**Pneumatic rotary module for handling machines**

**Who needs it**
- Small machine builders and automation labs buy our handling parts from a catalogue. They need to turn a gripper half a turn and feed it air without a hose that winds up.

**What it must do**
- Swing 180°, each end adjustable by at least 2° either way.
- Swing in 0.5 s with a centred 1 kg tool up to 80 mm across.
- Give about 3.3 N m at the tool at 6 bar, and carry 300 N along the axis in either direction.
- Arrive softly at both ends at up to 8 bar, 20 double swings a minute, eight hours a day.
- It need not hold position without air.

**What it fits**
- Machine plate: up to 20 mm thick, ending 50 mm either side of the axis. Two 8 mm centring bores, 3.5 mm deep, 40 mm apart. Screws are M6 from above or M5 from the tool side. A central opening measures 26 mm along the line of the bores and 36 mm across it.
- Tool: flat face, four M4 screws on a 23 mm circle, two 6 mm centring rings, air inlet in the middle.
- Drive air: two 4 mm tubes from the machine's 5/2 valve.
- Tool air: a G1/8 fitting on a hose that stands still, reached above the plate, with a 4 mm clear way.
- End signals: the customer's M5 x 0.5 proximity switches.

**Limits**
- 145 x 72 x 85 mm with drive-air fittings, without tubes and switches.
- 1.1 kg.
- Dry indoor use, 5 to 50 °C, ordinary workshop dust.
- Customers set speed and end positions with hand tools, and can replace wearing parts.

**Business**
- 500 a year.
- Middle to upper price: precision and life count for more than the last saving.
- We have a general machine shop, with outside suppliers for castings, mouldings, extrusions, sheet work, gears, heat treatment, grinding, plating and rubber.

**Design reasoning**

**1. What the loads come to**

The tool itself is easy to turn. As a 1 kg disc of 80 mm its inertia is ½ × 1 × 0.04² = 0.0008 kg m². At a peak of 12.6 rad/s, twice the mean speed, it holds only 0.06 J. The 3.3 N m asked for sets the drive, and the air still pushing at the end of the swing sets the damping. I allow 20% for friction, so the theoretical torque must be about 4.1 N m at 6 bar.

**2. Two pistons round one pinion**

- A single vane is compact, but its corners are hard to seal and it has no straight stroke for a bought shock absorber.
- One rack piston at 9 mm radius needs 4.1 / 0.009 = 456 N, a bore of about 31 mm. The whole tooth force would then load the pinion bearings sideways.
- Two pistons, side by side and moving opposite ways, make a couple. Their side forces on the pinion largely cancel and the body stays flat.

Each bore is 22 mm: 0.6 × 380 = 228 N. Torque is 2 × 228 × 9 mm = 4.1 N m, or 3.28 N m after friction. A 20 mm bore would give only 2.7 N m.

**3. A pinion small enough for the seals**

The pinion has 18 teeth of module 1, so half a turn takes π × 9 = 28.3 mm of stroke. It reaches the racks through a window in each bore, 8.4 mm either side of centre. At full trim the seal groove stays 12.1 mm from centre, and the guide ring beside it comes just to the window's edge. With 20 teeth and the same piston, the guide ring would come to 6.7 mm from centre while the window grew to 9.6 mm, so the ring would run into it.

At 8 bar a tooth carries 304 N. The rack is 12.3 mm wide at the pitch line, so bending is about 304 / (12.3 × 1 × 0.31) = 80 MPa. Pinion and pistons are 42CrMo4 with induction-hardened teeth.

**4. Stopping inside the length limit**

A 50 mm absorber screwed through the port cover, its nose level with the inner face, would make the module 50 + 92.5 + 4.5 = 147 mm long. I put one M12 x 1 absorber inside each piston instead, behind a screwed stop bush. Both face the port cover, where two M5 stop screws end the two directions of swing.

- The rod works over 9 mm, or 57° of swing. The bush then meets the screw, 1 mm before the absorber bottoms.
- At 8 bar both pistons push with 608 N: 608 × 0.009 = 5.5 J. The absorber takes 16 J over 10 mm, so about 14 J over 9 mm.
- Pressure pushes the 3 mm rod in with 0.8 × 7.1 = 5.7 N. Its 12 N spring still returns it.
- The stop screws' heads lie inside the cover, so air cannot blow them out. Three degrees is 0.47 mm, about 0.6 of a turn.

The price is a thin piston: 1.6 mm of steel between absorber room and rack root, and 1.3 mm between bush thread and seal groove.

**5. Holding 300 N on a thin bearing**

A 6902 bearing at the flange locates the pinion both ways. Push goes into a housing shoulder. Pull goes into a stainless retainer with four M2.5 screws. Tool air at 8 bar presses on the pinion's 8 mm bore and adds 0.8 × 50 = 40 N to the pull, so each screw holds 85 N. As a static load, 340 N along the axis counts as about 170 N, which even the smaller 6802 would carry with its rating near 1 kN. But bearings this thin are usually held to a quarter of that rating in pure thrust, so a 6802 would stop at about 250 N. The 6902 is rated at about 2.2 kN, which allows 550 N. It is 4 mm larger across and 2 mm wider, and costs 3 mm of housing height to clear the cylinders. The wall left is 0.7 mm to the cylinders, between the piston seals, and 1.2 mm to the head bores of the mounting screws. The retainer's screws stand outside the bearing. The full load still has to be tested. A 6801 at the other end floats on its journal.

The output flange sits on a 12 mm hexagon. A hollow M8 x 0.75 screw draws it against the inner ring.

**6. Air through the middle**

The hose must stand still, so a fixed tube enters the turning pinion and one greased O-ring seals it. The tube's nose has 0.075 mm of air round it and never rubs.

The tower round the tube stands 31 mm above the mounting face, 11 mm clear of the thickest plate. Its flats, 24.8 mm apart, pass the plate's opening and leave room for the centring bores. A dog-point screw holds the tube against a fitting's torque. The bore is 4 mm clear down to the tool face, where a groove takes an O-ring 10 x 1.5, which isn't in the model yet.

**7. Drive air without outside pipes**

Each port must feed one cylinder's port end and the other's blind end. Two 4 mm channels run the length of the housing, and slanting drillings cross over at the blind end. The thinnest walls that must hold pressure between these ways, the cylinders and a cover screw's hole are about 0.8 to 1 mm, so the housing is drilled in a jig.

A swing takes 2 × 380 × 28.3 = 21,500 mm³ in 0.5 s. Even if it all passed one 2.5 mm drilling, the air would move at about 9 m/s.

Each cover has two rubber gaskets, and each gasket holds one air line. The covers clamp metal to metal, so the rubber's squeeze is set by its pocket.

**8. Making 500 a year**

- Housing, covers, tower and switch holders: 6061-T6, machined and hard anodised. An extruded or cast body would still need its bores, faces and cross drillings cut, so its tool saves little here.
- Pistons, pinion, flange, stop bushes, stop screws, flange screw and feed tube: 42CrMo4, turned. Racks and pinion teeth are cut and hardened; the pinion's journals are ground.
- Centring sleeve: stainless 420, turned, hardened and ground.
- Retainer: laser-cut stainless 304.
- Gaskets: NBR sheet, cut with a steel-rule die.
- Lock nuts: hexagon bar in free-cutting steel.
- Bought: bearings, absorbers, seals, guide rings, screws, plugs, balls, dowels and two banjo flow control valves with 4 mm push-in sockets.

There are no cables on the module. A pin in the flange comes to face a threaded switch holder at each end of the swing.

**9. Assembly**

1. Press balls and dowels into the housing and seal the channel plugs.
2. Build tower, seal, tube and lock screw on the bench. Set them in the pocket and screw the tower down from inside the pinion bore.
3. Press in the small bearing.
4. Screw each absorber into its bush and the bush into its piston. Fit rings and seals.
5. Push the pistons in until each lies 1.1 mm inside the housing's end: the one by the housing's timing mark at the blind end, the other at the port end. One seal of each crosses the pinion window on the way, so the window's edges, still sharp in the model, must be rounded.
6. Mesh the pinion with its large bearing, its timing mark in line with the housing's, then fit retainer, flange, hollow screw and switch holders.
7. Load the port cover with stop screws, nuts, plugs and gaskets. Fit both covers, the valves and the centring sleeve.
8. Test for leaks, trim both ends, lock the nuts and set the throttles.

**10. Service**

- Absorbers come out once the port cover is off, with a pin spanner on the stop bush.
- With the module off its plate, the tube lifts out after one screw, which frees the rotary seal.
- The tower's own screws lie behind the small bearing, so removing the tower means stripping the pinion.

**11. Check against the brief**

| Target | Verdict |
|---|---|
| 180°, ends ±2° | Met: ±3° |
| 0.5 s with 1 kg | To be tested; the absorber governs the last 57° |
| About 3.3 N m at 6 bar | Not shown: 3.28 N m assumes 20% friction, and the absorber's spring takes 0.1 N m more near each end; friction to be tested, and if it is higher the bore must grow |
| 300 N along the axis | Met by calculation: 340 N with tool air, against the usual thrust guide of 550 N for the 6902; to be tested |
| Soft stop at 8 bar | 5.5 J against 14 J; to be tested |
| Duty | To be tested, mainly absorber heat and seal life; at 8 bar each absorber takes 20 × 60 × 5.5 J = 6.6 kJ an hour, to be compared with its maker's limit |
| Machine plate | Met but for the second centring sleeve; M5 screws from the tool side go in before the tool and switches, with the switch pin turned aside; the tube sockets rise 8 mm above the mounting face but start 9.5 mm beyond the plate's end |
| Tool face, air and switch connections | Threads and centring met; the O-ring at the air inlet has to be added to the delivery; a wide tool leaves hardly any room for a switch's lock nut, so the buyer has to be asked about threadlocker, or the holders need clamp screws |
| 145 x 72 x 85 mm | Met: 130 x 64 x 79.5 mm |
| 1.1 kg | Estimated 0.99 kg; to be weighed |
| 5 to 50 °C | NBR suits it, with a usual range of -30 to 100 °C; to be tested |
| Dust | To be tested; a 1.25 mm ring gap at the flange has no lip seal, and the 6902 behind it is listed without seals, so a sealed one (2RS) must replace it |
| Hand tools, wearing parts | Met for speed (screwdriver) and end positions (2.5 mm key, 9 mm spanner); met for absorbers and rotary seal; piston seals need the pinion out, so the pinion's flange end and the housing carry timing marks, and the manual gives the depth at which to set each piston for meshing, 1.1 mm inside the housing's end; before release the job has to be tried with hand tools |
| Price | Not costed |

One centring sleeve is fitted. It fixes position but not angle, so a second sleeve, not in the model yet, has to be added in the open bore before release.

design.py (build123d, millimetres) builds the pieces and their assembly, and ends with product, the parts list, where each made piece names the folder of its shop programs. Its other words: bodies: what moves as one, the first standing still; joins: how the copies of a body hold; joints: a tree, each at 0 in the pose drawn; after: joints that move first; holds_by: the pair that keeps a setting, or hand, or load; flexible: thin and springy; stops: copies that meet at the end of a range; couples: gears, screws, belts and cables; followers: pushed along until they touch; order: each copy with the way it comes from, and how far; show: about six seconds of the product at work; stands: false if it is held, hung or bolted down; mounted: what a wall, door or bench holds; comes_out: pulls right out; part_of: the larger machine; carries: the load of its use; yearly: how many are made in a year; spec: the ratings, loads, sizes and flows of such a product; drives: what moves each axis; tools: tool points with their payload. Part 1 of 2:

FILE: design.py
"""Pneumatic swivel module: two rack pistons turn one pinion through 180 degrees. It is drawn with its output flange down."""
import math
from collections import namedtuple

from build123d import *


Thread = namedtuple("Thread", "d pitch length drilled")  # length of the thread, depth of its tap drill
Groove = namedtuple("Groove", "at width d")  # at: its middle
SIDES = (-1, 1)  # near, far
DRILL_POINT = 140
EDGE = 0.3  # broken edges and lead-ins

# Housing. Heights count from its flange face.
LENGTH, WIDTH, HEIGHT = 92.5, 64, 38
BEVEL, FOOT_BEVEL = 3, 4
STAND = 10.5  # tool face to housing
BORE, BORE_Y, BORE_Z = 22, 18, 18  # cylinders
BORE_LEAD = 0.5  # 30 degree lead-in for the seals
LEAD_LENGTH = BORE_LEAD / math.tan(math.radians(30))
POCKET_X, POCKET_Y, POCKET_R = 25, 35, 4
POCKET_DEPTH = 3
MOUNT_PITCH, MOUNT_THREAD = 40, Thread(6, 1, 14, 24)
MOUNT_CORE, MOUNT_HEAD, MOUNT_HEAD_DEPTH = 5.1, 9.5, 15  # passes an ISO 4762 M5 screw from the flange side
SLEEVE_D, SLEEVE_BORE, SLEEVE_LENGTH, SLEEVE_SEAT = 8, 6.2, 6, 3  # centring bores 8 H7
SLEEVE_PRESS, SLEEVE_PLAY = 0.03, 0.01  # only the sunk end is tight; the free end is 8 g6 and slips into the machine

# Rack and pinion
MODULE, TEETH, PRESSURE_ANGLE, FACE_WIDTH, BACKLASH = 1, 18, 20, 14, 0.04
SWING, TRIM = 180, 3  # each end position can be set by TRIM either way
PITCH_R, TOOTH_PITCH = MODULE * TEETH / 2, MODULE * math.pi
TIP_R, ROOT_R = PITCH_R + MODULE, PITCH_R - 1.25 * MODULE
STROKE, TRIM_STROKE = PITCH_R * math.radians(SWING), PITCH_R * math.radians(TRIM)
GEAR_ROOM = 21.8
GEAR_Z = (BORE_Z - FACE_WIDTH / 2, BORE_Z + FACE_WIDTH / 2)

# Ball bearings 6902 and 6801. Each has one tight ring; the main one locates the pinion and the tail journal floats
Bearing = namedtuple("Bearing", "bore inner outside width")
MAIN, TAIL = Bearing(15, 18.7, 28, 7), Bearing(12, 14.9, 21, 5)
MAIN_JOURNAL, MAIN_SEAT = MAIN.bore + 0.005, MAIN.outside + 0.005  # k5, H6
TAIL_JOURNAL, TAIL_SEAT = TAIL.bore - 0.01, TAIL.outside - 0.01  # g6, M6
TAIL_Z, TAIL_LIP, TAIL_FLOAT = 26.5, 18.5, 0.5
TAIL_TOP = TAIL_Z + TAIL.width
MAIN_SHOULDER, TAIL_SHOULDER = 17.5, 14.5
RELIEF_WIDTH, RELIEF_DEPTH = 1, 0.2
RETAINER, RETAINER_R, RETAINER_T, RETAINER_BORE = 30, 3, 2.5, 20
RETAINER_SCREWS = [(11.7 * i, 11.7 * j) for i in SIDES for j in SIDES]
RETAINER_THREAD, COUNTERSINK = Thread(2.5, 0.45, 4.5, 5.5), 5.6

# Output flange and the pinion's ends
FLANGE_D, FLANGE_T = 31, 7.5
FLANGE_RECESS, FLANGE_RECESS_DEPTH = 15, 4
DRIVE_HEX, HEX_PRESS, HEX_MOUTH, END_GAP = 12, 0.02, 14.2, 0.2  # no play: its screw draws the flange on, two M4 screws jack it off
PINION_Z = (FLANGE_RECESS_DEPTH - STAND + END_GAP, TAIL_TOP)
TIMING_MARK, PINION_MARK_Y, HOUSING_MARK_Y = (0.6, 2.4, 0.4), 6, 17  # lines engraved 0.2 deep, in line when both pistons lie at their outer ends
TOOL_CIRCLE, TOOL_TURN, TOOL_THREAD = 23, 45, Thread(4, 0.7, FLANGE_T, FLANGE_T)
TOOL_SEAT, TOOL_SEAT_DEPTH = 6, 1.5

# Hollow flange screw, sealed in the pinion and tightened to 10 N m
FLANGE_HEAD, FLANGE_HEAD_T = 14.8, 3.9
FLANGE_KEY, FLANGE_KEY_DEPTH, FLANGE_KEY_PILOT, FLANGE_PILOT_DEPTH = 6, 3.5, 5.95, 3.8
FACE_SEAL, FACE_SEAL_WIDTH, FACE_GLAND = 13, 2.1, 1.1  # a flat tool squeezes its O-ring 10 x 1.5 by 27%
FACE_SEAL_DEPTH = FACE_GLAND - (FLANGE_RECESS_DEPTH - FLANGE_HEAD_T)
STEM_THREAD, STEM_LENGTH = Thread(8, 0.75, 16, PINION_Z[1] - PINION_Z[0]), 14.5
STEM_SEAT, STEM_SEAT_DEPTH, STEM_PILOT = 8.6, 3.5, 8.55
STEM_NECK, STEM_STEP = 7, 1.5

# Feed-through: the tower and its tube stand still, and the pinion turns on the tube's sealed nose
TOWER_D, TOWER_FLATS, TOWER_STANDS, TOWER_EDGE = 34, POCKET_X - 0.2, 31, 0.5
TOWER_Z, TOWER_TOP, TOWER_HEIGHT = HEIGHT - POCKET_DEPTH, HEIGHT + TOWER_STANDS, POCKET_DEPTH + TOWER_STANDS
TOWER_CIRCLE, TOWER_THREAD = 15, Thread(2.5, 0.45, 7.5, 9)  # screwed to the pocket's floor from inside the pinion bore
TOWER_SCREWS = [(place.position.X, place.position.Y) for place in PolarLocations(TOWER_CIRCLE / 2, 4, 45)]
TOWER_HEAD, TOWER_HEAD_DEPTH = 5, 1.9
SEAL_D, SEAL_T, SEAL_PRESS = 20, 3, 0.2  # sealing ring G 14 x 20 x 3, which keeps dirt out of the tube's seat
SEAL_DEPTH, SEAL_LIP = TOWER_EDGE + SEAL_T, 0.8  # its lip bears on the full diameter, this far below the tube's chamfer
FEED_PORT, FEED_MOUTH = Thread(9.728, 0.907, 8, 10), 0.5  # G1/8, ISO 228
TUBE_D = 14
TUBE_HEAD, TUBE_SHANK, TUBE_PLAY, TOWER_BORE, FEED_BORE = 20, 8, 0.02, 9, 4  # the shank centres the tower on the pinion bore
NOSE_PLAY, NOSE_DEPTH, NOSE_SEAT_DEPTH = 0.15, 5.5, 6.5  # the nose never touches the pinion
TUBE_Z = PINION_Z[1] - NOSE_DEPTH
TUBE_LENGTH = TOWER_TOP - TUBE_Z
ROTARY_GROOVE = Groove(2.2, 2, 5.5)  # squeezes the greased O-ring 5.5 x 1.5 by 17%
LOCK_THREAD, LOCK_LENGTH, LOCK_DROP = Thread(5, 0.8, 11, 11), 12, 15.5  # ISO 4028 screw in the far side
DOG_D, DOG_LENGTH, DOG_PLAY, DOG_FLOOR = 3.5, 2.5, 0.05, 4.7  # its dog holds the tube against a fitting's torque

# End position signals: a cam pin in the flange faces one holder at each end. The inductive switches are sold apart
CAM_D, CAM_LENGTH, CAM_DEPTH, CAM_PRESS, CAM_Z = 4, 8, 5, 0.01, 4.5  # ISO 2338; its height counts from the tool face
HOLDER_X, HOLDER_T, HOLDER_WIDTH, HOLDER_HEIGHT = 30, 7, 18, STAND - 1
HOLDER_PITCH, HOLDER_HEAD, HOLDER_HEAD_DEPTH = 11, 5, 3
SWITCH_THREAD = Thread(5, 0.5, HOLDER_T, HOLDER_T)  # proximity switch M5 x 0.5, IEC 60947-5-2
HOLDER_SCREWS = [(i * HOLDER_X, j * HOLDER_PITCH / 2) for i in SIDES for j in SIDES]

# Rack pistons
PISTON_D, PISTON_LENGTH, PISTON_EDGE = 21.8, 62, 0.5
RACK_LENGTH, RACK_GAPS = 44, 13
RACK_PITCH_Y = BORE_Y - PITCH_R
GUIDE_GROOVE, SEAL_GROOVE = Groove(24.2, 2.6, 19), Groove(28.1, 2.8, 18.6)
GUIDE_WIDTH, GUIDE_PLAY = 2.5, 0.04

# Shock absorbers M12 x 1, of the kind sealed for pressure chambers
# At 8 bar the air pushes the rod in with 5.7 N against a 12 N spring; both pistons put 608 N and 5.5 J into a cushion that takes 14 J.
DAMPER_THREAD, DAMPER_LENGTH, DAMPER_NOSE, DAMPER_NOSE_D = Thread(12, 1, 6, 7.5), 50, 2, 10.6
DAMPER_STROKE, DAMPER_REACH, DAMPER_ROD, DAMPER_GUIDE, DAMPER_FLATS = 10, 12, 3, 8, 10
DAMPER_ROOM, DAMPER_ROOM_DEPTH = 12.3, 54
BUSH_THREAD, BUSH_LENGTH, BUSH_THREADED, BUSH_SPIGOT, BUSH_BORE = Thread(16, 1, 9, 10.5), 10.5, 7.5, 14.7, 3.5
SPANNER_CIRCLE, SPANNER_HOLE, SPANNER_DEPTH, SPANNER_HOLES = 11, 2.5, 2.2, 4  # for a pin spanner, clear of the rod and the stop face
BUSH_LIP = BUSH_LENGTH - DAMPER_THREAD.drilled
CUSHION = DAMPER_REACH - BUSH_LIP  # the lip meets the stop 1 mm before the absorber bottoms

# Stop screws
STOP_THREAD, STOP_LENGTH = Thread(5, 0.8, 10, 10), 17
NUT_FLATS, NUT_T, NUT_TURN = 9, 2.2, 35
STOP_SEAT, STOP_SEAT_DEPTH = 8, 5
STOP_HEAD, STOP_HEAD_T, STOP_GROOVE = 7.9, 5.3, Groove(3.6, 1.4, 6.4)
STOP_RELIEF = Groove(STOP_HEAD_T + 0.5, 1, 3.9)
STOP_KEY, STOP_KEY_DEPTH, STOP_KEY_PILOT, STOP_PILOT_DEPTH = 2.5, 2.5, 2.6, 3

# Covers and gaskets. Places are (y, z).
PORT_COVER_T, END_COVER_T, SEAM = 10, 4.5, 0.2
# Each gasket holds one air line and is backed all round by its own pocket; the covers clamp metal to metal.
GASKET_T, GASKET_SEAT = 1.2, 0.9  # calendered sheet within 0.1, squeezed by 18 to 31%
GASKET_BAND, GASKET_BLEND = 1.7, 2
DOWEL_D, DOWEL_LENGTH, DOWEL_DEPTH, DOWEL_PRESS, DOWEL_PLAY = 2.5, 6, 4, 0.02, 0.04  # ISO 2338
DOWELS, DOWEL_SOCKET = [(3, 35), (0, 10)], 2.4
REAM_STOCK, REAM_ROOM = 0.2, 0.6
SCREW_Y, SCREW_Z, SCREW_HOLE = 29.5, 5, 2.9
COVER_THREAD = Thread(2.5, 0.45, 6.5, 8)
NOTCH_R, NOTCH_WIDTH, PORT_NOTCH_DEPTH, END_NOTCH_DEPTH = 2.75, 8, 3, 2.5
PORT_SCREWS = [(-SCREW_Y, SCREW_Z), (SCREW_Y, SCREW_Z), (0, 4.5)]
END_SCREWS = [(s * SCREW_Y, z) for s in SIDES for z in (SCREW_Z, HEIGHT - SCREW_Z)] + [(-4, HEIGHT - 2.5), (4, 2.5)]
TIE_AT, TIE_THREAD = (0, 26), Thread(4, 0.7, 8, 10)  # upper screw of the port cover
TIE_HOLE, TIE_HEAD, TIE_HEAD_DEPTH = 4.5, 7.5, 4.5

# Air ways
PORT_Y, PORT_Z, PORT_THREAD = 10.75, 32, Thread(5, 0.8, 5, 7)  # M5 pneumatic ports
CHANNEL_Y, CHANNEL_Z, SPARE_Z = 23.5, 33.5, 31.5
CHANNEL_D = 4  # long channels in the housing
DRILLING_X, AIR_D = -3, 2.5  # plane of the port cover's drillings
RISERS = (-19.5, -PORT_Y, PORT_Y)
INLET_Z, INLET_D, INLET_DEPTH = 24.5, 2.8, 4
SPOT_WIDTH, SPOT_DEPTH = 4.5, 1.3
RISER_THREAD = Thread(3, 0.5, 3.8, HEIGHT - INLET_Z)
GALLERY_THREAD = Thread(3, 0.5, 3.8, 19.5)  # ends in the port's riser
GRUB_MOUTH = 3.6
PLUG_RECESS = 0.8  # for an O-ring 5 x 1
DROP_X, DROP_Y, DROP_BALL, BALL_PRESS = 41, -7.3, 2.5, 0.05
DROP_Z, OUTLET_DEPTH = 26, LENGTH / 2 - DROP_X + 1.5  # where the drop turns toward the end cover
CROSSING_X, CROSSING_Z, CROSSING_BALL = 34.5, 31.7, 3.5  # from the far side to the drop
CROSSING_MOUTH = Vector(CROSSING_X, WIDTH / 2, CROSSING_Z)
CROSSING = Vector(DROP_X, DROP_Y, CROSSING_Z) - CROSSING_MOUTH
SLANT_Y, SLANT_Z, SLANT_END, SLANT_D = 6, 25.5, 20, 3  # from beside the far cylinder, under the crossing, to the near channel
SLANT_MOUTH = Vector(LENGTH / 2, SLANT_Y, SLANT_Z)
SLANT = (Vector(SLANT_END, -CHANNEL_Y, CHANNEL_Z) - SLANT_MOUTH).normalized()
SLANT_START, SLANT_DEPTH = SLANT_MOUTH - SLANT * 2, 41.5
DUCT_WIDTH = 6  # bay in each end gasket, from the outlet to the cylinder
CHANNEL_THREAD, CHANNEL_PLUG, CHANNEL_PLUG_SUNK = Thread(5, 0.8, 6.5, 8), 5, 0.3  # shuts the long channels at the blind end

# Flow control valves, from the cover outward
VALVE_SEAL, VALVE_BODY, VALVE_HEX, VALVE_NEEDLE = 3, 9.5, 4.5, 6
VALVE_D, VALVE_STEM, SOCKET_D, SOCKET_TOP, RING_D, RING_TOP = 12.8, 7, 9, 11.5, 8.6, 14
HOSE_D, COLLAR_D, VALVE_FLATS, VALVE_BLEND = 4, 9.6, 8, 0.6
STUD_LENGTH, VALVE_BORE, NEEDLE_THREAD = 3.5, 2.8, Thread(4, 0.5, VALVE_HEX, VALVE_HEX)

# Ratings
BAR, MOST_BAR, EFFICIENCY, SWING_SECONDS = 6, 8, 0.8, 0.5
PISTON_FORCE = BAR / 10 * math.pi * BORE ** 2 / 4
TORQUE = 2 * PISTON_FORCE * PITCH_R / 1000

BORES = [(s * BORE_Y, BORE_Z) for s in SIDES]
CHANNELS = [(s * CHANNEL_Y, CHANNEL_Z) for s in SIDES]
PORTS = [(s * PORT_Y, PORT_Z) for s in SIDES]
SPARE_PORTS = [(s * CHANNEL_Y, SPARE_Z) for s in SIDES]
INLETS = [(y, INLET_Z) for y in RISERS]
MOUNTS = [(s * MOUNT_PITCH / 2, 0) for s in SIDES]
Openings = namedtuple("Openings", "rounds ducts")  # what a gasket surrounds
PORT_OPENINGS = [Openings([(BORE + 2 * BORE_LEAD, bore), (CHANNEL_D, channel)], []) for bore, channel in zip(BORES, CHANNELS)]
END_OPENINGS = [Openings([(BORE + 2 * BORE_LEAD, bore)], [((s * SLANT_Y, SLANT_Z), bore)]) for s, bore in zip(SIDES, BORES)]

UP, DOWN, LEFT, RIGHT, FAR = (0, 0, 1), (0, 0, -1), (-1, 0, 0), (1, 0, 0), (0, 1, 0)
ABOVE, BELOW = (Align.CENTER, Align.CENTER, Align.MIN), (Align.CENTER, Align.CENTER, Align.MAX)


def facing(way, point):
    """A place whose z axis points along way."""
    return Plane(point, z_dir=way).location


def on_end(way, x, places):
    return [facing(way, (x, y, z)) for y, z in places]


def on_level(way, z, places):
    return [facing(way, (x, y, z)) for x, y in places]


def point_length(d):
    return d / 2 / math.tan(math.radians(DRILL_POINT / 2))


def sink(d, depth, lead=0):
    """A flat-bottomed hole at each current location, with a 45 degree lead-in."""
    Cylinder(d / 2, depth, align=BELOW, mode=Mode.SUBTRACT)
    if lead:
        Cone(d / 2, d / 2 + lead, lead, align=BELOW, mode=Mode.SUBTRACT)


def drill(d, depth):
    sink(d, depth)
    with Locations((0, 0, -depth)):
        Cone(0, d / 2, point_length(d), align=BELOW, mode=Mode.SUBTRACT)


def core(thread):
    """The stock tap drill for a thread."""
    return round((thread.d - thread.pitch) * 20) / 20


def tap(thread):
    drill(core(thread), thread.drilled)
    sink(thread.d, thread.length)


def ream(d, depth):
    drill(round(d - REAM_STOCK, 1), depth + REAM_ROOM)
    sink(d, depth, EDGE)


def half_section(*points):
    """A turned outline of (diameter, z) corners."""
    with BuildSketch(Plane.XZ) as section:
        Polygon(*[(d / 2, z) for d, z in points], align=None)
    return section.sketch


def hexagon(flats, z, turn=0):
    with BuildSketch(Plane.XY.offset(z)) as section:
        RegularPolygon(flats / 2, 6, major_radius=False, rotation=turn)
    return section.sketch


def hexagon_blank(flats, z, height):
    """The half section that crowns a hexagon's corners on both sides."""
    corners = flats / math.cos(math.radians(30)) + 0.1
    return half_section((0, z), (flats - 0.1, z), (corners, z + EDGE), (corners, z + height - EDGE), (flats - 0.1, z + height), (0, z + height))


def body_corners():
    """The outline that housing and covers share, anticlockwise in (y, z)."""
    far = [(WIDTH / 2 - FOOT_BEVEL, 0), (WIDTH / 2, FOOT_BEVEL), (WIDTH / 2, HEIGHT - BEVEL), (WIDTH / 2 - BEVEL, HEIGHT)]
    return far + [(-y, z) for y, z in reversed(far)]


def body_section(x):
    with BuildSketch(Plane.YZ.offset(x)) as section:
        Polygon(*body_corners(), align=None)
    return section.sketch


def notch_box(y, z):
    """The notch round a cover screw's head, open to the nearest edges: y0, y1, z0, z1."""
    out = 10
    z0, z1 = (z - out, z + NOTCH_R) if z < HEIGHT / 2 else (z - NOTCH_R, z + out)
    if abs(y) < SCREW_Y:
        return y - NOTCH_WIDTH / 2, y + NOTCH_WIDTH / 2, z0, z1
    return (y - NOTCH_R, y + out, z0, z1) if y > 0 else (y - out, y + NOTCH_R, z0, z1)


def notches(x, screws):
    with BuildSketch(Plane.YZ.offset(x)) as section:
        for y0, y1, z0, z1 in (notch_box(*screw) for screw in screws):
            with Locations(((y0 + y1) / 2, (z0 + z1) / 2)):
                RectangleRounded(y1 - y0, z1 - z0, NOTCH_R)
    return section.sketch


def air_openings(openings, margin=0):
    with BuildSketch(Plane.YZ) as section:
        for d, place in openings.rounds:
            with Locations(place):
                Circle(d / 2 + margin)
        for start, end in openings.ducts:
            SlotCenterPoint((Vector(start) + Vector(end)) / 2, end, DUCT_WIDTH + 2 * margin)
    return section.sketch


def gasket_outline(openings):
    """An even band round the openings, blended where they meet: the gasket and its pocket, at x = 0."""
    return Face(air_openings(openings, GASKET_BAND + GASKET_BLEND).face().outer_wire().offset_2d(-GASKET_BLEND))


def stem_outline():
    """Pilot, O-ring groove and thread, down from a shoulder at z = 0."""
    d = STEM_THREAD.d
    return [(STEM_PILOT, 0), (STEM_PILOT, -STEM_STEP), (STEM_NECK, -STEM_STEP), (STEM_NECK, -2 * STEM_STEP),
            (d, -2 * STEM_STEP), (d, 0.5 - STEM_LENGTH), (d - 1, -STEM_LENGTH)]


def tooth_gaps(z):
    """The pinion's involute gaps; a tooth stands on +X."""
    angle = math.radians(PRESSURE_ANGLE)
    base_r = PITCH_R * math.cos(angle)

    def flank(r, side):
        roll = math.acos(min(base_r / r, 1))
        half = (TOOTH_PITCH / 2 + BACKLASH) / (2 * PITCH_R) + math.tan(roll) - roll - math.tan(angle) + angle
        return r * math.cos(half), side * r * math.sin(half)

    radii = [base_r + (TIP_R + 0.3 - base_r) * k / 5 for k in range(6)]
    with BuildSketch() as gap:
        with BuildLine():
            for side in SIDES:
                Spline(*[flank(r, side) for r in radii])
            Polyline(flank(base_r, -1), flank(ROOT_R, -1), flank(ROOT_R, 1), flank(base_r, 1))
            Line(flank(radii[-1], -1), flank(radii[-1], 1))
        make_face()
        fillet(gap.vertices().group_by(Axis.X)[0], 0.3 * MODULE)
    with BuildSketch(Plane.XY.offset(z)) as gaps:
        with PolarLocations(0, TEETH, start_angle=180 / TEETH):
            add(gap.sketch)
    return gaps.sketch


# Made pieces

def make_housing():
    with BuildPart() as housing:
        extrude(body_section(-LENGTH / 2), LENGTH)
        with Locations(*on_end(LEFT, -LENGTH / 2, BORES)):
            sink(BORE, LENGTH)
        with Locations(*on_end(LEFT, -LENGTH / 2, BORES), *on_end(RIGHT, LENGTH / 2, BORES)):
            Cone(BORE / 2, BORE / 2 + BORE_LEAD, LEAD_LENGTH, align=BELOW, mode=Mode.SUBTRACT)
        # Pinion bore, stepped from the flange side
        with Locations(facing(DOWN, (0, 0, 0))):
            sink(MAIN_SEAT, MAIN.width, EDGE)
            sink(GEAR_ROOM, TAIL_Z)
            with Locations((0, 0, -TAIL_Z)):
                sink(TAIL_SEAT, TAIL.width, EDGE)
            sink(TAIL_LIP, TAIL_TOP + TAIL_FLOAT)
        with Locations((0, 0, TOWER_Z)):
            sink(TUBE_SHANK, TOWER_Z - TAIL_TOP, EDGE)
        with Locations(*on_level(DOWN, TAIL_TOP, TOWER_SCREWS)):
            sink(TOWER_HEAD, TOWER_HEAD_DEPTH)
            sink(SCREW_HOLE, HEIGHT - TAIL_TOP)
        with Locations(*on_level(DOWN, 0, HOLDER_SCREWS)):
            tap(COVER_THREAD)
        with Locations(*on_level(DOWN, 0, RETAINER_SCREWS)):
            tap(RETAINER_THREAD)
        with Locations((0, HOUSING_MARK_Y, 0)):
            Box(*TIMING_MARK, mode=Mode.SUBTRACT)
        # Mounting face
        with BuildSketch(Plane.XY.offset(HEIGHT)):
            RectangleRounded(POCKET_X, POCKET_Y, POCKET_R)
        extrude(amount=-POCKET_DEPTH, mode=Mode.SUBTRACT)
        chamfer(housing.faces().sort_by(Axis.Z)[-1].inner_wires()[0].edges(), EDGE)
        with Locations(*on_level(UP, HEIGHT, MOUNTS)):
            sink(SLEEVE_D, SLEEVE_SEAT, EDGE)
            with Locations((0, 0, -SLEEVE_SEAT)):
                sink(MOUNT_THREAD.d, MOUNT_THREAD.length - SLEEVE_SEAT, EDGE)
            sink(MOUNT_CORE, MOUNT_THREAD.drilled)
        with Locations(*on_level(DOWN, 0, MOUNTS)):
            sink(MOUNT_HEAD, MOUNT_HEAD_DEPTH, EDGE)
        # Cover screws and dowels
        with Locations(*on_end(LEFT, -LENGTH / 2, PORT_SCREWS), *on_end(RIGHT, LENGTH / 2, END_SCREWS)):
            tap(COVER_THREAD)
        with Locations(*on_end(LEFT, -LENGTH / 2, [TIE_AT])):
            tap(TIE_THREAD)
        with Locations(*on_end(LEFT, -LENGTH / 2, DOWELS), *on_end(RIGHT, LENGTH / 2, DOWELS)):
            ream(DOWEL_D - DOWEL_PRESS, DOWEL_DEPTH)
        # Air to the blind ends
        with Locations(*on_end(LEFT, -LENGTH / 2, CHANNELS)):
            sink(CHANNEL_D, LENGTH)
        with Locations(*on_end(RIGHT, LENGTH / 2, CHANNELS)):
            tap(CHANNEL_THREAD)
        with Locations(facing(-SLANT, SLANT_START)):
            drill(SLANT_D, SLANT_DEPTH)
        with Locations(facing(-CROSSING, CROSSING_MOUTH - CROSSING.normalized())):
            drill(CROSSING_BALL - BALL_PRESS, CROSSING.length + 1)
        with Locations((DROP_X, DROP_Y, HEIGHT)):
            drill(DROP_BALL - BALL_PRESS, HEIGHT - DROP_Z)
        with Locations(*on_end(RIGHT, LENGTH / 2, [(DROP_Y, DROP_Z)])):
            drill(INLET_D, OUTLET_DEPTH)
    return housing.part


def make_port_cover():
    """Its inner face lies at x = 0."""
    outer = -PORT_COVER_T
    with BuildPart() as cover:
        extrude(body_section(outer), PORT_COVER_T)
        chamfer(cover.faces().sort_by(Axis.X)[0].edges(), EDGE)
        chamfer(cover.faces().sort_by(Axis.X)[-1].edges(), SEAM)
        extrude(notches(outer, PORT_SCREWS), PORT_NOTCH_DEPTH, mode=Mode.SUBTRACT)
        with Locations(*on_end(LEFT, outer, PORT_SCREWS)):
            sink(SCREW_HOLE, PORT_COVER_T)
        with Locations(*on_end(LEFT, outer, [TIE_AT])):
            sink(TIE_HOLE, PORT_COVER_T)
            sink(TIE_HEAD, TIE_HEAD_DEPTH)
        with Locations(*on_end(LEFT, outer, PORTS + SPARE_PORTS)):
            tap(PORT_THREAD)
        for openings in PORT_OPENINGS:
            extrude(gasket_outline(openings), GASKET_SEAT, dir=LEFT, mode=Mode.SUBTRACT)
        with Locations(*on_end(RIGHT, -GASKET_SEAT, BORES)):
            sink(STOP_THREAD.d, PORT_COVER_T)
            sink(STOP_SEAT, STOP_SEAT_DEPTH - GASKET_SEAT, EDGE)
        with Locations(*on_end(RIGHT, 0, DOWELS)):
            ream(DOWEL_D + DOWEL_PLAY, DOWEL_SOCKET)
        # Risers from the ports down to the cylinders, and galleries out to the long channels
        with Locations(*[(DRILLING_X, y, HEIGHT) for y in RISERS]):
            tap(RISER_THREAD)
            Cone(0, GRUB_MOUTH / 2, GRUB_MOUTH / 2, align=BELOW, mode=Mode.SUBTRACT)
        for side in SIDES:
            spot = Plane((DRILLING_X, side * (WIDTH / 2 - SPOT_DEPTH), CHANNEL_Z), x_dir=UP, z_dir=(0, side, 0))
            with BuildSketch(spot):
                SlotCenterPoint((BEVEL, 0), (0, 0), SPOT_WIDTH)
            extrude(amount=SPOT_DEPTH, mode=Mode.SUBTRACT)
            with Locations(spot):
                tap(GALLERY_THREAD)
        with Locations(*on_end(RIGHT, 0, INLETS + CHANNELS)):
            drill(INLET_D, INLET_DEPTH)
    return cover.part


def make_end_cover():
    """Its inner face lies at x = 0."""
    with BuildPart() as cover:
        extrude(body_section(0), END_COVER_T)
        chamfer(cover.faces().sort_by(Axis.X)[-1].edges(), EDGE)
        extrude(notches(END_COVER_T, END_SCREWS), -END_NOTCH_DEPTH, mode=Mode.SUBTRACT)
        with Locations(*on_end(LEFT, 0, END_SCREWS)):
            sink(SCREW_HOLE, END_COVER_T)
        for openings in END_OPENINGS:
            extrude(gasket_outline(openings), GASKET_SEAT, dir=RIGHT, mode=Mode.SUBTRACT)
        with Locations(*on_end(LEFT, 0, DOWELS)):
            ream(DOWEL_D + DOWEL_PLAY, DOWEL_SOCKET)
    return cover.part


def gasket(openings):
    with BuildPart() as sheet:
        extrude(gasket_outline(openings), GASKET_T / 2, both=True)
        extrude(air_openings(openings), GASKET_T, both=True, mode=Mode.SUBTRACT)
    return sheet.part


def make_port_gasket():
    """For the far cylinder; turned over, it fits the near one."""
    return gasket(PORT_OPENINGS[1])


def make_end_gasket():
    """For the far cylinder; turned over, it fits the near one."""
    return gasket(END_OPENINGS[1])


def make_rack_piston():
    """Along X, with the rack toward +Y and the shock absorber in the -X end."""
    tip_y, root_y = RACK_PITCH_Y + MODULE, RACK_PITCH_Y - 1.25 * MODULE
    slope, half_gap = math.tan(math.radians(PRESSURE_ANGLE)), TOOTH_PITCH / 4 + BACKLASH / 2
    with BuildPart() as piston:
        Cylinder(PISTON_D / 2, PISTON_LENGTH, rotation=(0, 90, 0))
        chamfer(piston.edges().filter_by(GeomType.CIRCLE), PISTON_EDGE)
        with BuildSketch():
            for groove in (GUIDE_GROOVE, SEAL_GROOVE):
                with Locations(*[(s * groove.at, groove.d / 2) for s in SIDES]):
                    Rectangle(groove.width, BORE - groove.d, align=(Align.CENTER, Align.MIN))
        revolve(axis=Axis.X, mode=Mode.SUBTRACT)
        with BuildSketch():
            with Locations((0, tip_y)):
                Rectangle(RACK_LENGTH, 2 * MODULE, align=(Align.CENTER, Align.MIN))
            with GridLocations(TOOTH_PITCH, 0, RACK_GAPS, 1):
                Polygon(*[(s * (half_gap + (y - RACK_PITCH_Y) * slope), y) for s, y in ((-1, root_y), (1, root_y), (1, tip_y), (-1, tip_y))], align=None)
        extrude(amount=BORE / 2, both=True, mode=Mode.SUBTRACT)
        with Locations(facing(LEFT, (-PISTON_LENGTH / 2, 0, 0))):
            sink(BUSH_THREAD.d, BUSH_THREAD.length)
            sink(core(BUSH_THREAD), BUSH_LENGTH)
            drill(DAMPER_ROOM, DAMPER_ROOM_DEPTH)
    return piston.part


def make_stop_bush():
    """The stop face lies at z = 0. The shock absorber screws in from behind, up to the lip."""
    d = BUSH_THREAD.d
    with BuildPart() as bush:
        revolve(half_section((BUSH_BORE, 0), (BUSH_SPIGOT, 0), (d, (BUSH_SPIGOT - d) / 2), (d, -BUSH_THREADED), (BUSH_SPIGOT, -BUSH_THREADED - 0.5),
                             (BUSH_SPIGOT, -BUSH_LENGTH), (BUSH_BORE, -BUSH_LENGTH)))
        with Locations(facing(DOWN, (0, 0, -BUSH_LENGTH))):
            sink(DAMPER_THREAD.d, DAMPER_THREAD.length)
            sink(core(DAMPER_THREAD), DAMPER_THREAD.drilled)
        with PolarLocations(SPANNER_CIRCLE / 2, SPANNER_HOLES):
            sink(SPANNER_HOLE, SPANNER_DEPTH)
    return bush.part


def make_stop_screw():
    """The piston meets its face at z = 0."""
    d = STOP_THREAD.d
    with BuildPart() as screw:
        revolve(half_section((0, 0), (STOP_HEAD - 2 * EDGE, 0), (STOP_HEAD, EDGE), (STOP_HEAD, STOP_HEAD_T - EDGE), (STOP_HEAD - 2 * EDGE, STOP_HEAD_T),
                             (d, STOP_HEAD_T), (d, STOP_LENGTH - 0.5), (d - 1, STOP_LENGTH), (0, STOP_LENGTH)))
        with BuildSketch(Plane.XZ):
            for groove in (STOP_GROOVE, STOP_RELIEF):
                with Locations((groove.d / 2, groove.at)):
                    Rectangle(2, groove.width, align=(Align.MIN, Align.CENTER))
        revolve(mode=Mode.SUBTRACT)
        with Locations((0, 0, STOP_LENGTH)):
            drill(STOP_KEY_PILOT, STOP_PILOT_DEPTH)
        extrude(hexagon(STOP_KEY, STOP_LENGTH), -STOP_KEY_DEPTH, mode=Mode.SUBTRACT)
    return screw.part


def make_lock_nut():
    with BuildPart() as nut:
        extrude(hexagon(NUT_FLATS, 0), NUT_T)
        revolve(hexagon_blank(NUT_FLATS, 0, NUT_T), mode=Mode.INTERSECT)
        Hole(STOP_THREAD.d / 2)
    return nut.part


def pinion_outline(stock=0):
    """The blank from the flange end up; stock is left on the journals' diameters for grinding."""
    (foot, top), (gear_foot, gear_top) = PINION_Z, GEAR_Z
    main, tail, shoulder = MAIN_JOURNAL + stock, TAIL_JOURNAL + stock, TAIL_Z - TAIL_FLOAT
    return [(DRIVE_HEX - 2 * EDGE, foot), (HEX_MOUTH, foot + 1), (HEX_MOUTH, END_GAP), (main, END_GAP + EDGE),
            (main, MAIN.width), (MAIN_SHOULDER, MAIN.width), (MAIN_SHOULDER, gear_foot),
            (2 * (TIP_R - EDGE), gear_foot), (2 * TIP_R, gear_foot + EDGE), (2 * TIP_R, gear_top - MODULE), (2 * PITCH_R, gear_top),
            (TAIL_SHOULDER, gear_top), (TAIL_SHOULDER, shoulder), (tail, shoulder), (tail, top - 0.5), (tail - 1, top)]


def make_pinion():
    foot, top = PINION_Z
    with BuildPart() as pinion:
        revolve(half_section((core(STEM_THREAD), foot), *pinion_outline(), (core(STEM_THREAD), top)))
        with BuildSketch(Plane.XZ):
            with Locations((MAIN.bore / 2, MAIN.width - RELIEF_WIDTH / 2), (TAIL.bore / 2, TAIL_Z - TAIL_FLOAT + RELIEF_WIDTH / 2)):
                Rectangle(2 * RELIEF_DEPTH, RELIEF_WIDTH)
        revolve(mode=Mode.SUBTRACT)
        extrude(tooth_gaps(MAIN.width), GEAR_Z[1] - MAIN.width, dir=UP, mode=Mode.SUBTRACT)
        with BuildSketch(Plane.XY.offset(foot)):
            Circle(MAIN.bore)
            RegularPolygon((DRIVE_HEX + HEX_PRESS) / 2, 6, major_radius=False, mode=Mode.SUBTRACT)
        extrude(amount=END_GAP - foot, mode=Mode.SUBTRACT)
        with Locations(facing(DOWN, (0, 0, foot))):
            sink(STEM_SEAT, STEM_SEAT_DEPTH, EDGE)
            sink(STEM_THREAD.d, STEM_THREAD.length)
        with Locations((0, PINION_MARK_Y, foot)):
            Box(*TIMING_MARK, mode=Mode.SUBTRACT)
        with Locations((0, 0, top)):
            sink(TUBE_SHANK, NOSE_SEAT_DEPTH)
            Cone(TUBE_SHANK / 2, TUBE_SHANK / 2 + BORE_LEAD, LEAD_LENGTH, align=BELOW, mode=Mode.SUBTRACT)
    return pinion.part


def make_bearing_retainer():
    with BuildPart() as retainer:
        with BuildSketch():
            RectangleRounded(RETAINER, RETAINER, RETAINER_R)
            Circle(RETAINER_BORE / 2, mode=Mode.SUBTRACT)
        extrude(amount=RETAINER_T)
        with Locations(*on_level(UP, RETAINER_T, RETAINER_SCREWS)):
            CounterSinkHole(SCREW_HOLE / 2, COUNTERSINK / 2, counter_sink_angle=90)
    return retainer.part


def make_output_flange():
    """The tool face lies at z = 0."""
    with BuildPart() as flange:
        Cylinder(FLANGE_D / 2, FLANGE_T, align=ABOVE)
        chamfer(flange.edges().filter_by(GeomType.CIRCLE), EDGE)
        Cylinder(MAIN_SHOULDER / 2, STAND, align=ABOVE)
        extrude(hexagon(DRIVE_HEX, 0), STAND, mode=Mode.SUBTRACT)
        with Locations((0, 0, STAND)):
            Cone(DRIVE_HEX / 2 - EDGE, HEX_MOUTH / 2, 2 * EDGE, align=BELOW, mode=Mode.SUBTRACT)
        with Locations(Rot(180, 0, 0)):
            sink(FLANGE_RECESS, FLANGE_RECESS_DEPTH, EDGE)
            with PolarLocations(TOOL_CIRCLE / 2, 4, TOOL_TURN):
                sink(TOOL_THREAD.d, FLANGE_T)
            with PolarLocations(TOOL_CIRCLE / 2, 2, TOOL_TURN):
                sink(TOOL_SEAT, TOOL_SEAT_DEPTH)
        with Locations(facing(LEFT, (-FLANGE_D / 2, 0, CAM_Z))):
            ream(CAM_D - CAM_PRESS, CAM_DEPTH)
    return flange.part


def make_flange_screw():
    with BuildPart() as screw:
        revolve(half_section(*stem_outline(), (FEED_BORE, -STEM_LENGTH), (FEED_BORE, FLANGE_HEAD_T),
                             (FLANGE_HEAD - 2 * EDGE, FLANGE_HEAD_T), (FLANGE_HEAD, FLANGE_HEAD_T - EDGE), (FLANGE_HEAD, 0)))
        with BuildSketch(Plane.XY.offset(FLANGE_HEAD_T)):
            Circle(FACE_SEAL / 2)
            Circle(FACE_SEAL / 2 - FACE_SEAL_WIDTH, mode=Mode.SUBTRACT)
        extrude(amount=-FACE_SEAL_DEPTH, mode=Mode.SUBTRACT)
        with Locations((0, 0, FLANGE_HEAD_T)):
            drill(FLANGE_KEY_PILOT, FLANGE_PILOT_DEPTH)
        extrude(hexagon(FLANGE_KEY, FLANGE_HEAD_T), -FLANGE_KEY_DEPTH, mode=Mode.SUBTRACT)
    return screw.part


def tube_outline():
    """Nose, shank and the head's underside, up from the tip."""
    nose, shank, head = TUBE_SHANK - NOSE_PLAY, TUBE_SHANK - TUBE_PLAY, TUBE_D - TUBE_PLAY
    shoulder = TUBE_LENGTH - TUBE_HEAD
    return [(nose - 2 * EDGE, 0), (nose, EDGE), (nose, NOSE_DEPTH), (shank, NOSE_DEPTH + EDGE), (shank, shoulder), (head - 2 * FEED_MOUTH, shoulder), (head, shoulder + FEED_MOUTH)]


def make_feed_tube():
    """The tip of its nose lies at z = 0."""
    head = TUBE_D - TUBE_PLAY
    with BuildPart() as tube:
        revolve(half_section((FEED_BORE, 0), *tube_outline(), (head, TUBE_LENGTH - FEED_MOUTH), (head - 2 * FEED_MOUTH, TUBE_LENGTH), (FEED_BORE, TUBE_LENGTH)))
        with BuildSketch(Plane.XZ):
            with Locations((ROTARY_GROOVE.d / 2, ROTARY_GROOVE.at)):
                Rectangle(TUBE_SHANK / 2, ROTARY_GROOVE.width, align=(Align.MIN, Align.CENTER))
        revolve(mode=Mode.SUBTRACT)
        with Locations((0, 0, TUBE_LENGTH)):
            drill(core(FEED_PORT), FEED_PORT.drilled)
            sink(FEED_PORT.d, FEED_PORT.length, FEED_MOUTH)
        with Locations(facing(FAR, (0, TUBE_D / 2, TUBE_LENGTH - LOCK_DROP))):
            sink(DOG_D + DOG_PLAY, TUBE_D / 2 - DOG_FLOOR)
    return tube.part


def make_feed_housing():
    with BuildPart() as tower:
        Cylinder(TOWER_D / 2, TOWER_HEIGHT, align=ABOVE)
        chamfer(tower.edges().filter_by(GeomType.CIRCLE), TOWER_EDGE)
        Box(TOWER_FLATS, 2 * TOWER_D, TOWER_HEIGHT, align=ABOVE, mode=Mode.INTERSECT)
        with Locations((0, 0, TOWER_HEIGHT)):
            sink(SEAL_D, SEAL_DEPTH, TOWER_EDGE)
            with Locations((0, 0, -SEAL_DEPTH)):
                sink(TUBE_D, TUBE_HEAD - SEAL_DEPTH, EDGE)
            sink(TOWER_BORE, TOWER_HEIGHT)
        with Locations(*on_level(DOWN, 0, TOWER_SCREWS)):
            tap(TOWER_THREAD)
        with Locations(facing(FAR, (0, TOWER_D / 2, TOWER_HEIGHT - LOCK_DROP))):
            sink(LOCK_THREAD.d, LOCK_THREAD.length)
    return tower.part


def make_switch_holder():
    """It hangs from the housing's flange face, which lies at z = 0."""
    with BuildPart() as holder:
        Box(HOLDER_T, HOLDER_WIDTH, HOLDER_HEIGHT, align=BELOW)
        chamfer(holder.faces().sort_by(Axis.Z)[0].edges(), EDGE)
        with Locations(*on_level(DOWN, -HOLDER_HEIGHT, [(0, s * HOLDER_PITCH / 2) for s in SIDES])):
            sink(SCREW_HOLE, HOLDER_HEIGHT)
            sink(HOLDER_HEAD, HOLDER_HEAD_DEPTH)
        with Locations(facing(RIGHT, (HOLDER_T / 2, 0, CAM_Z - STAND))):
            sink(SWITCH_THREAD.d, HOLDER_T)
    return holder.part


def make_centring_sleeve():
    """Its sunk end lies at z = 0."""
    tight, free, step = SLEEVE_D + SLEEVE_PRESS, SLEEVE_D - SLEEVE_PLAY, SLEEVE_SEAT - EDGE
    with BuildPart() as sleeve:
        revolve(half_section((SLEEVE_BORE, 0), (tight - 2 * EDGE, 0), (tight, EDGE), (tight, step), (free, step),
                             (free, SLEEVE_LENGTH - EDGE), (free - 2 * EDGE, SLEEVE_LENGTH), (SLEEVE_BORE, SLEEVE_LENGTH)))
    return sleeve.part


# Bought pieces

def make_ring(bore, outside, width):
    with BuildPart() as ring:
        Cylinder(outside / 2, width, align=ABOVE)
        Hole(bore / 2)
    return ring.part


def make_bearing(size):
    """Inner and outer ring."""
    return make_ring(size.bore, size.inner, size.width), make_ring(size.inner + 0.4, size.outside, size.width)


def make_o_ring(bore, cord):
    with BuildPart() as ring:
        Torus((bore + cord) / 2, cord / 2)
    return ring.part


def make_shaft_seal():
    with BuildPart() as seal:
        revolve(half_section((SEAL_D + SEAL_PRESS, 0), (SEAL_D + SEAL_PRESS, SEAL_T - 0.2), (SEAL_D - 0.4, SEAL_T), (SEAL_D - 2, SEAL_T), (SEAL_D - 2.6, SEAL_T - 0.6),
                             (TUBE_D + 1.4, SEAL_T - 0.6), (TUBE_D + 0.6, SEAL_T), (TUBE_D - 0.3, SEAL_T - SEAL_LIP), (TUBE_D + 0.8, 1), (TUBE_D + 0.8, 0)))
    return seal.part


def make_ball(d):
    with BuildPart() as ball:
        Sphere(d / 2)
    return ball.part


def make_dowel(d, length):
    with BuildPart() as dowel:
        Cylinder(d / 2, length, align=ABOVE)
        chamfer(dowel.edges().filter_by(GeomType.CIRCLE), 0.1 * d)
    return dowel.part


def make_cap_screw(d, length, head, key):
    with BuildPart() as screw:
        revolve(half_section((0, -length), (0.76 * d, -length), (d, 0.12 * d - length), (d, 0), (head, 0), (head, 0.9 * d), (head - 0.2 * d, d), (0, d)))
        extrude(hexagon(key, d), -0.55 * d, mode=Mode.SUBTRACT)
    return screw.part


def make_countersunk_screw(d, length, key):
    with BuildPart() as screw:
        revolve(half_section((0, -length), (0.8 * d, -length), (d, 0.1 * d - length), (d, (d - COUNTERSINK) / 2), (COUNTERSINK, 0), (0, 0)))
        extrude(hexagon(key, 0), -1.1, mode=Mode.SUBTRACT)
    return screw.part


def make_grub_screw(d, length, key):
    with BuildPart() as screw:
        revolve(half_section((0, -length), (0.76 * d, -length), (d, 0.12 * d - length), (d, 0), (0, 0)))
        extrude(hexagon(key, 0), -0.4 * d, mode=Mode.SUBTRACT)
    return screw.part


def make_button_screw(d, length, head, height, key):
    with BuildPart() as screw:
        with BuildSketch(Plane.XZ):
            with BuildLine():
                rim, crown = (head / 2, 0.15 * height), (0.2 * head, height)
                Polyline(crown, (0, height), (0, -length), (0.38 * d, -length), (d / 2, 0.12 * d - length), (d / 2, 0), (head / 2, 0), rim)
                RadiusArc(crown, rim, 0.6 * head)
            make_face()
        revolve()
        extrude(hexagon(key, height), -1, mode=Mode.SUBTRACT)
    return screw.part


def make_lock_screw():
    """The tip of its dog lies at z = 0."""
    d = LOCK_THREAD.d
    with BuildPart() as screw:
        revolve(half_section((0, 0), (DOG_D, 0), (DOG_D, DOG_LENGTH), (d, DOG_LENGTH + (d - DOG_D) / 2), (d, LOCK_LENGTH), (0, LOCK_LENGTH)))
        extrude(hexagon(2.5, LOCK_LENGTH), -3, mode=Mode.SUBTRACT)
    return screw.part


def make_screw_plug():
    with BuildPart() as plug:
        Cylinder(5, 2, align=ABOVE)
        fillet(plug.edges().sort_by(Axis.Z)[-1], 1)
        Cylinder(4, PLUG_RECESS, align=ABOVE, mode=Mode.SUBTRACT)
        Cylinder(PORT_THREAD.d / 2, PLUG_RECESS, align=ABOVE)
        Cylinder(PORT_THREAD.d / 2, STUD_LENGTH, align=BELOW)
        extrude(hexagon(2.5, 2), -2.5, mode=Mode.SUBTRACT)
    return plug.part


def make_damper_body():
    """Its nose lies at z = 0."""
    with BuildPart() as body:
        revolve(half_section((0, 0), (DAMPER_NOSE_D, 0), (DAMPER_NOSE_D, -DAMPER_NOSE), (DAMPER_THREAD.d, -DAMPER_NOSE),
                             (DAMPER_THREAD.d, -DAMPER_LENGTH), (0, -DAMPER_LENGTH)))
        with Locations(*[(0, s * (DAMPER_FLATS / 2 + 1), -DAMPER_LENGTH) for s in SIDES]):
            Box(10, 2, 5, align=ABOVE, mode=Mode.SUBTRACT)  # spanner flats
        sink(DAMPER_ROD + 0.06, DAMPER_GUIDE)
        with Locations((0, 0, -DAMPER_GUIDE)):
            sink(5.06, 3 + DAMPER_STROKE)
    return body.part


def make_damper_rod():
    """Its tip lies at z = 0."""
    reach = DAMPER_REACH + DAMPER_GUIDE
    with BuildPart() as rod:
        revolve(half_section((0, 0), (DAMPER_ROD - 2 * EDGE, 0), (DAMPER_ROD, -EDGE), (DAMPER_ROD, -reach), (5, -reach), (5, -reach - 3), (0, -reach - 3)))
    return rod.part


def make_valve_body():
    """The banjo, along Z, with its tube socket toward +X."""
    middle = VALVE_BODY / 2
    with BuildPart() as body:
        with Locations((0, 0, middle)):
            Sphere(VALVE_D / 2, rotation=(0, 0, 180))
            Box(2 * VALVE_D, 2 * VALVE_D, VALVE_BODY, mode=Mode.INTERSECT)
        with BuildSketch(Plane.YZ):
            with Locations((0, middle)):
                Circle(SOCKET_D / 2)
        extrude(amount=SOCKET_TOP)
        fillet(body.faces().filter_by(GeomType.CYLINDER).edges().group_by(lambda edge: round(edge.bounding_box().max.X, 2))[0], VALVE_BLEND)
        chamfer(body.faces().sort_by(Axis.X)[-1].edges(), 0.6)
        with Locations((0, 0, VALVE_BODY)):
            sink(VALVE_STEM, VALVE_BODY)
        with Locations(facing(RIGHT, (SOCKET_TOP, 0, middle))):
            sink(HOSE_D + 2, 3)
            with Locations((0, 0, -2)):
                sink(HOSE_D + 3, 1)
            sink(HOSE_D, 7)
            sink(AIR_D, SOCKET_TOP)
    return body.part


def make_valve_screw():
    """The hollow screw that carries the throttle; the cover's face lies at z = 0."""
    neck = VALVE_SEAL + VALVE_BODY
    with BuildPart() as screw:
        extrude(hexagon(VALVE_FLATS, neck, 10), VALVE_HEX)
        revolve(hexagon_blank(VALVE_FLATS, neck, VALVE_HEX), mode=Mode.INTERSECT)
        revolve(half_section((0, -STUD_LENGTH), (PORT_THREAD.d, -STUD_LENGTH), (PORT_THREAD.d, VALVE_SEAL), (VALVE_STEM, VALVE_SEAL), (VALVE_STEM, neck), (0, neck)))
        with Locations(facing(DOWN, (0, 0, -STUD_LENGTH))):
            sink(VALVE_BORE, STUD_LENGTH + neck)
        with Locations(facing(RIGHT, (VALVE_STEM, 0, VALVE_SEAL + VALVE_BODY / 2))):
            sink(AIR_D, VALVE_STEM)
        with Locations((0, 0, neck + VALVE_HEX)):
            sink(NEEDLE_THREAD.d, VALVE_HEX)
    return screw.part


def make_valve_needle():
    with BuildPart() as needle:
        Cylinder(NEEDLE_THREAD.d / 2, VALVE_HEX + VALVE_NEEDLE, align=ABOVE)
        chamfer(needle.edges().sort_by(Axis.Z)[-1], EDGE)
        revolve(half_section((0, 0), (VALVE_BORE, 0), (VALVE_BORE, -2), (0.8, -4.5), (0, -4.5)))
        with Locations((0, 0, VALVE_HEX + VALVE_NEEDLE)):
            Box(0.8, 5, 1.2, align=BELOW, mode=Mode.SUBTRACT)
    return needle.part


def make_release_ring():
    """Its top lies at z = 0."""
    with BuildPart() as ring:
        Cylinder(RING_D / 2, 1.3, align=BELOW)
        fillet(ring.edges().filter_by(GeomType.CIRCLE), 0.4)
        Cylinder(HOSE_D / 2 + 1, RING_TOP - SOCKET_TOP + 3, align=BELOW)
        with Locations((0, 0, SOCKET_TOP - RING_TOP - 2)):
            Cone(HOSE_D / 2 + 1, HOSE_D / 2 + 1.5, 1, align=BELOW)
        sink(HOSE_D + 0.1, RING_TOP, 0.2)
    return ring.part

# Places in the product
BODY = Pos(0, 0, STAND)
COVER_X = LENGTH / 2
PORT_FACE = -COVER_X - PORT_COVER_T
STOP_X = -(STROKE + PISTON_LENGTH) / 2
PISTONS = [BODY * Pos(s * STROKE / 2, s * BORE_Y, BORE_Z) * Rot(90 + 90 * s, 0, 0) for s in SIDES]
NOSES = [piston * facing(LEFT, (-PISTON_LENGTH / 2, 0, 0)) for piston in PISTONS]
STOPS = [BODY * place for place in on_end(LEFT, STOP_X, BORES)]
VALVES = [BODY * Plane((PORT_FACE, y, z), x_dir=UP, z_dir=LEFT).location for y, z in PORTS]
FLANGE_SCREW = facing(DOWN, (0, 0, FLANGE_RECESS_DEPTH))
GRUBS = [Pos(DRILLING_X, y, HEIGHT) for y in RISERS] + [facing((0, s, 0), (DRILLING_X, s * (WIDTH / 2 - SPOT_DEPTH), CHANNEL_Z)) for s in SIDES]

if __name__ == "__main__":
    rack_piston, stop_bush, stop_screw = make_rack_piston(), make_stop_bush(), make_stop_screw()
    main_inner, main_outer = make_bearing(MAIN)
    tail_inner, tail_outer = make_bearing(TAIL)
    tower_screw, channel_plug = make_button_screw(2.5, 8, 4.7, 1.4, 1.5), make_grub_screw(5, CHANNEL_PLUG, 2.5)
    end_gasket, switch_holder = make_end_gasket(), make_switch_holder()
    piston_seal, stem_seal, stop_seal, plug_seal = make_o_ring(18, 2), make_o_ring(7, 1), make_o_ring(6, 1), make_o_ring(5, 1)
    guide_ring = make_ring(GUIDE_GROOVE.d, BORE - GUIDE_PLAY, GUIDE_WIDTH)
    damper_body, damper_rod = make_damper_body(), make_damper_rod()
    port_screw, end_screw = make_cap_screw(2.5, 12, 4.5, 2), make_cap_screw(2.5, 6, 4.5, 2)
    retainer_screw, grub_screw = make_countersunk_screw(2.5, 6, 1.5), make_grub_screw(3, 3, 1.5)
    lock_nut, screw_plug, port_gasket, dowel = make_lock_nut(), make_screw_plug(), make_port_gasket(), make_dowel(DOWEL_D, DOWEL_LENGTH)
    valve_body, valve_screw, valve_needle = make_valve_body(), make_valve_screw(), make_valve_needle()
    valve_collar, release_ring = make_ring(PORT_THREAD.d, COLLAR_D, VALVE_SEAL), make_release_ring()
    assembly = Compound(children=[
        BODY * make_housing(),  # Housing-1
        BODY * Pos(-COVER_X, 0, 0) * make_port_cover(),  # Port cover-1
        BODY * Pos(COVER_X, 0, 0) * make_end_cover(),  # End cover-1
        *[BODY * Pos(-COVER_X - GASKET_SEAT / 2, 0, 0) * Rot(0, 0, turn) * port_gasket for turn in (180, 0)],  # Port gasket
        *[BODY * Pos(COVER_X + GASKET_SEAT / 2, 0, 0) * Rot(0, 0, turn) * end_gasket for turn in (180, 0)],  # End gasket
        *[BODY * place * channel_plug for place in on_end(RIGHT, COVER_X - CHANNEL_PLUG_SUNK, CHANNELS)],  # Channel plug
        *[BODY * place * dowel for s in SIDES for place in on_end((s, 0, 0), s * (COVER_X - DOWEL_DEPTH), DOWELS)],  # Dowel
        *[BODY * place * port_screw for place in on_end(LEFT, PORT_FACE + PORT_NOTCH_DEPTH, PORT_SCREWS)],  # Port cover screw
        BODY * facing(LEFT, (PORT_FACE + TIE_HEAD_DEPTH, *TIE_AT)) * make_cap_screw(4, 12, 7, 3),  # Tie screw-1
        *[BODY * place * end_screw for place in on_end(RIGHT, COVER_X + END_COVER_T - END_NOTCH_DEPTH, END_SCREWS)],  # End cover screw
        *[BODY * Pos(-COVER_X, 0, 0) * place * grub_screw for place in GRUBS],  # Grub screw
        *[BODY * place * screw_plug for place in on_end(LEFT, PORT_FACE, SPARE_PORTS)],  # Screw plug
        *[BODY * place * plug_seal for place in on_end(LEFT, PORT_FACE - PLUG_RECESS / 2, SPARE_PORTS)],  # Plug seal
        BODY * Pos(DROP_X, DROP_Y, HEIGHT - DROP_BALL / 2) * make_ball(DROP_BALL),  # Top sealing ball-1
        BODY * Pos(CROSSING_MOUTH + CROSSING.normalized() * 2.5) * make_ball(CROSSING_BALL),  # Side sealing ball-1
        BODY * Pos(*MOUNTS[1], HEIGHT - SLEEVE_SEAT) * make_centring_sleeve(),  # Centring sleeve-1
        *[place * stop_screw for place in STOPS],  # Stop screw
        *[place * Pos(0, 0, STOP_GROOVE.at) * stop_seal for place in STOPS],  # Stop seal
        *[BODY * Plane((PORT_FACE, y, z), x_dir=UP, z_dir=LEFT).location * Rot(0, 0, NUT_TURN) * lock_nut for y, z in BORES],  # Lock nut
        *[place * rack_piston for place in PISTONS],  # Rack piston
        *[place * facing(RIGHT, (s * SEAL_GROOVE.at, 0, 0)) * piston_seal for place in PISTONS for s in SIDES],  # Piston seal
        *[place * facing(RIGHT, (s * GUIDE_GROOVE.at - GUIDE_WIDTH / 2, 0, 0)) * guide_ring for place in PISTONS for s in SIDES],  # Guide ring
        *[place * stop_bush for place in NOSES],  # Stop bush
        *[place * Pos(0, 0, -BUSH_LIP) * damper_body for place in NOSES],  # Damper body
        NOSES[0] * damper_rod,  # Damper rod-1
        NOSES[1] * Pos(0, 0, CUSHION) * damper_rod,  # Damper rod-2
        BODY * make_pinion(),  # Pinion-1
        BODY * main_inner,  # Main bearing inner-1
        BODY * main_outer,  # Main bearing outer-1
        BODY * Pos(0, 0, TAIL_Z) * tail_inner,  # Tail bearing inner-1
        BODY * Pos(0, 0, TAIL_Z) * tail_outer,  # Tail bearing outer-1
        BODY * Rot(180, 0, 0) * make_bearing_retainer(),  # Bearing retainer-1
        *[BODY * place * retainer_screw for place in on_level(DOWN, -RETAINER_T, RETAINER_SCREWS)],  # Retainer screw
        Pos(0, 0, 0) * make_output_flange(),  # Output flange-1
        FLANGE_SCREW * make_flange_screw(),  # Flange screw-1
        FLANGE_SCREW * Pos(0, 0, -1.5 * STEM_STEP) * stem_seal,  # Stem seal-1
        facing(LEFT, (CAM_DEPTH - FLANGE_D / 2, 0, CAM_Z)) * make_dowel(CAM_D, CAM_LENGTH),  # Switch cam-1
        *[BODY * Pos(s * HOLDER_X, 0, 0) * switch_holder for s in SIDES],  # Switch holder
        *[BODY * place * port_screw for place in on_level(DOWN, HOLDER_HEAD_DEPTH - HOLDER_HEIGHT, HOLDER_SCREWS)],  # Holder screw
        BODY * Pos(0, 0, TOWER_Z) * make_feed_housing(),  # Feed housing-1
        *[BODY * place * tower_screw for place in on_level(DOWN, TAIL_TOP + TOWER_HEAD_DEPTH, TOWER_SCREWS)],  # Tower screw
        BODY * Pos(0, 0, TUBE_Z) * make_feed_tube(),  # Feed tube-1
        BODY * Pos(0, 0, TUBE_Z + ROTARY_GROOVE.at) * make_o_ring(5.5, 1.5),  # Rotary seal-1
        BODY * facing(FAR, (0, DOG_FLOOR, TOWER_TOP - LOCK_DROP)) * make_lock_screw(),  # Tube lock screw-1
        BODY * Pos(0, 0, TOWER_TOP - SEAL_DEPTH) * make_shaft_seal(),  # Shaft seal-1
        *[place * valve_screw for place in VALVES],  # Valve screw
        *[place * valve_collar for place in VALVES],  # Valve collar
        *[place * Pos(0, 0, VALVE_SEAL) * valve_body for place in VALVES],  # Valve body
        *[place * Pos(0, 0, VALVE_SEAL + VALVE_BODY) * valve_needle for place in VALVES],  # Valve needle
        *[place * facing(RIGHT, (RING_TOP, 0, VALVE_SEAL + VALVE_BODY / 2)) * release_ring for place in VALVES],  # Release ring
    ])


def copies(name, count):
    return [f"{name}-{k + 1}" for k in range(count)]


def made(name, material, finish, **more):
    return {name: {"folder": name.lower().replace(" ", "_"), "material": material, "finish": finish, **more}}


def threaded(thread, male, start, end):
    return {"male": male, "d": thread.d, "pitch": thread.pitch, "from": start, "to": end}


def piston_set(k):
    """What moves with piston k."""
    return [f"{name}-{k}" for name in ("Rack piston", "Stop bush", "Damper body")] + [f"{name}-{n}" for name in ("Piston seal", "Guide ring") for n in (2 * k - 1, 2 * k)]


def piston_steps(k):
    return [{"group": f"piston {k}", "steps": [
                {"put": [f"Rack piston-{k}"]},
                {"group": f"damper {k}", "steps": [{"put": [f"Stop bush-{k}"]}, {"put": [f"Damper body-{k}", f"Damper rod-{k}"], "from": RIGHT, "travel": 20}]},
                {"put": [f"@damper {k}"], "from": LEFT, "travel": 60},
                {"put": [f"Guide ring-{2 * k - 1}", f"Guide ring-{2 * k}"], "in_place": "opened"},
                {"put": [f"Piston seal-{2 * k - 1}"], "from": LEFT, "travel": 15},
                {"put": [f"Piston seal-{2 * k}"], "from": RIGHT, "travel": 15}]},
            {"put": [f"@piston {k}"], "from": LEFT if k == 1 else RIGHT, "travel": 80}]


def sealed_steps(screw, ring, ring_from, screw_from):
    """A screw takes its O-ring on the bench, then goes in."""
    return [{"group": f"sealed {screw}", "steps": [{"put": [screw]}, {"put": [ring], "from": ring_from, "travel": 15}]},
            {"put": [f"@sealed {screw}"], "from": screw_from, "travel": 20}]


def valve_set(k):
    return [f"{name}-{k}" for name in ("Valve screw", "Valve collar", "Valve body", "Valve needle", "Release ring")]


ALUMINIUM, STEEL = "aluminium 6061-T6", "alloy steel 42CrMo4"
VALVE = "banjo one-way flow control valve M5, push-in 4 mm, 10 bar"
DAMPER = "hydraulic shock absorber M12 x 1, sealed for pressure chambers to 10 bar, stroke 10 mm, 16 J, propelling force 800 N, with 12 N return spring"
STUD = [threaded(PORT_THREAD, True, (0, 0, 0), (0, 0, -STUD_LENGTH))]
AXIS_Z = STAND + BORE_Z
PAIR = ((1, "near"), (2, "far"))
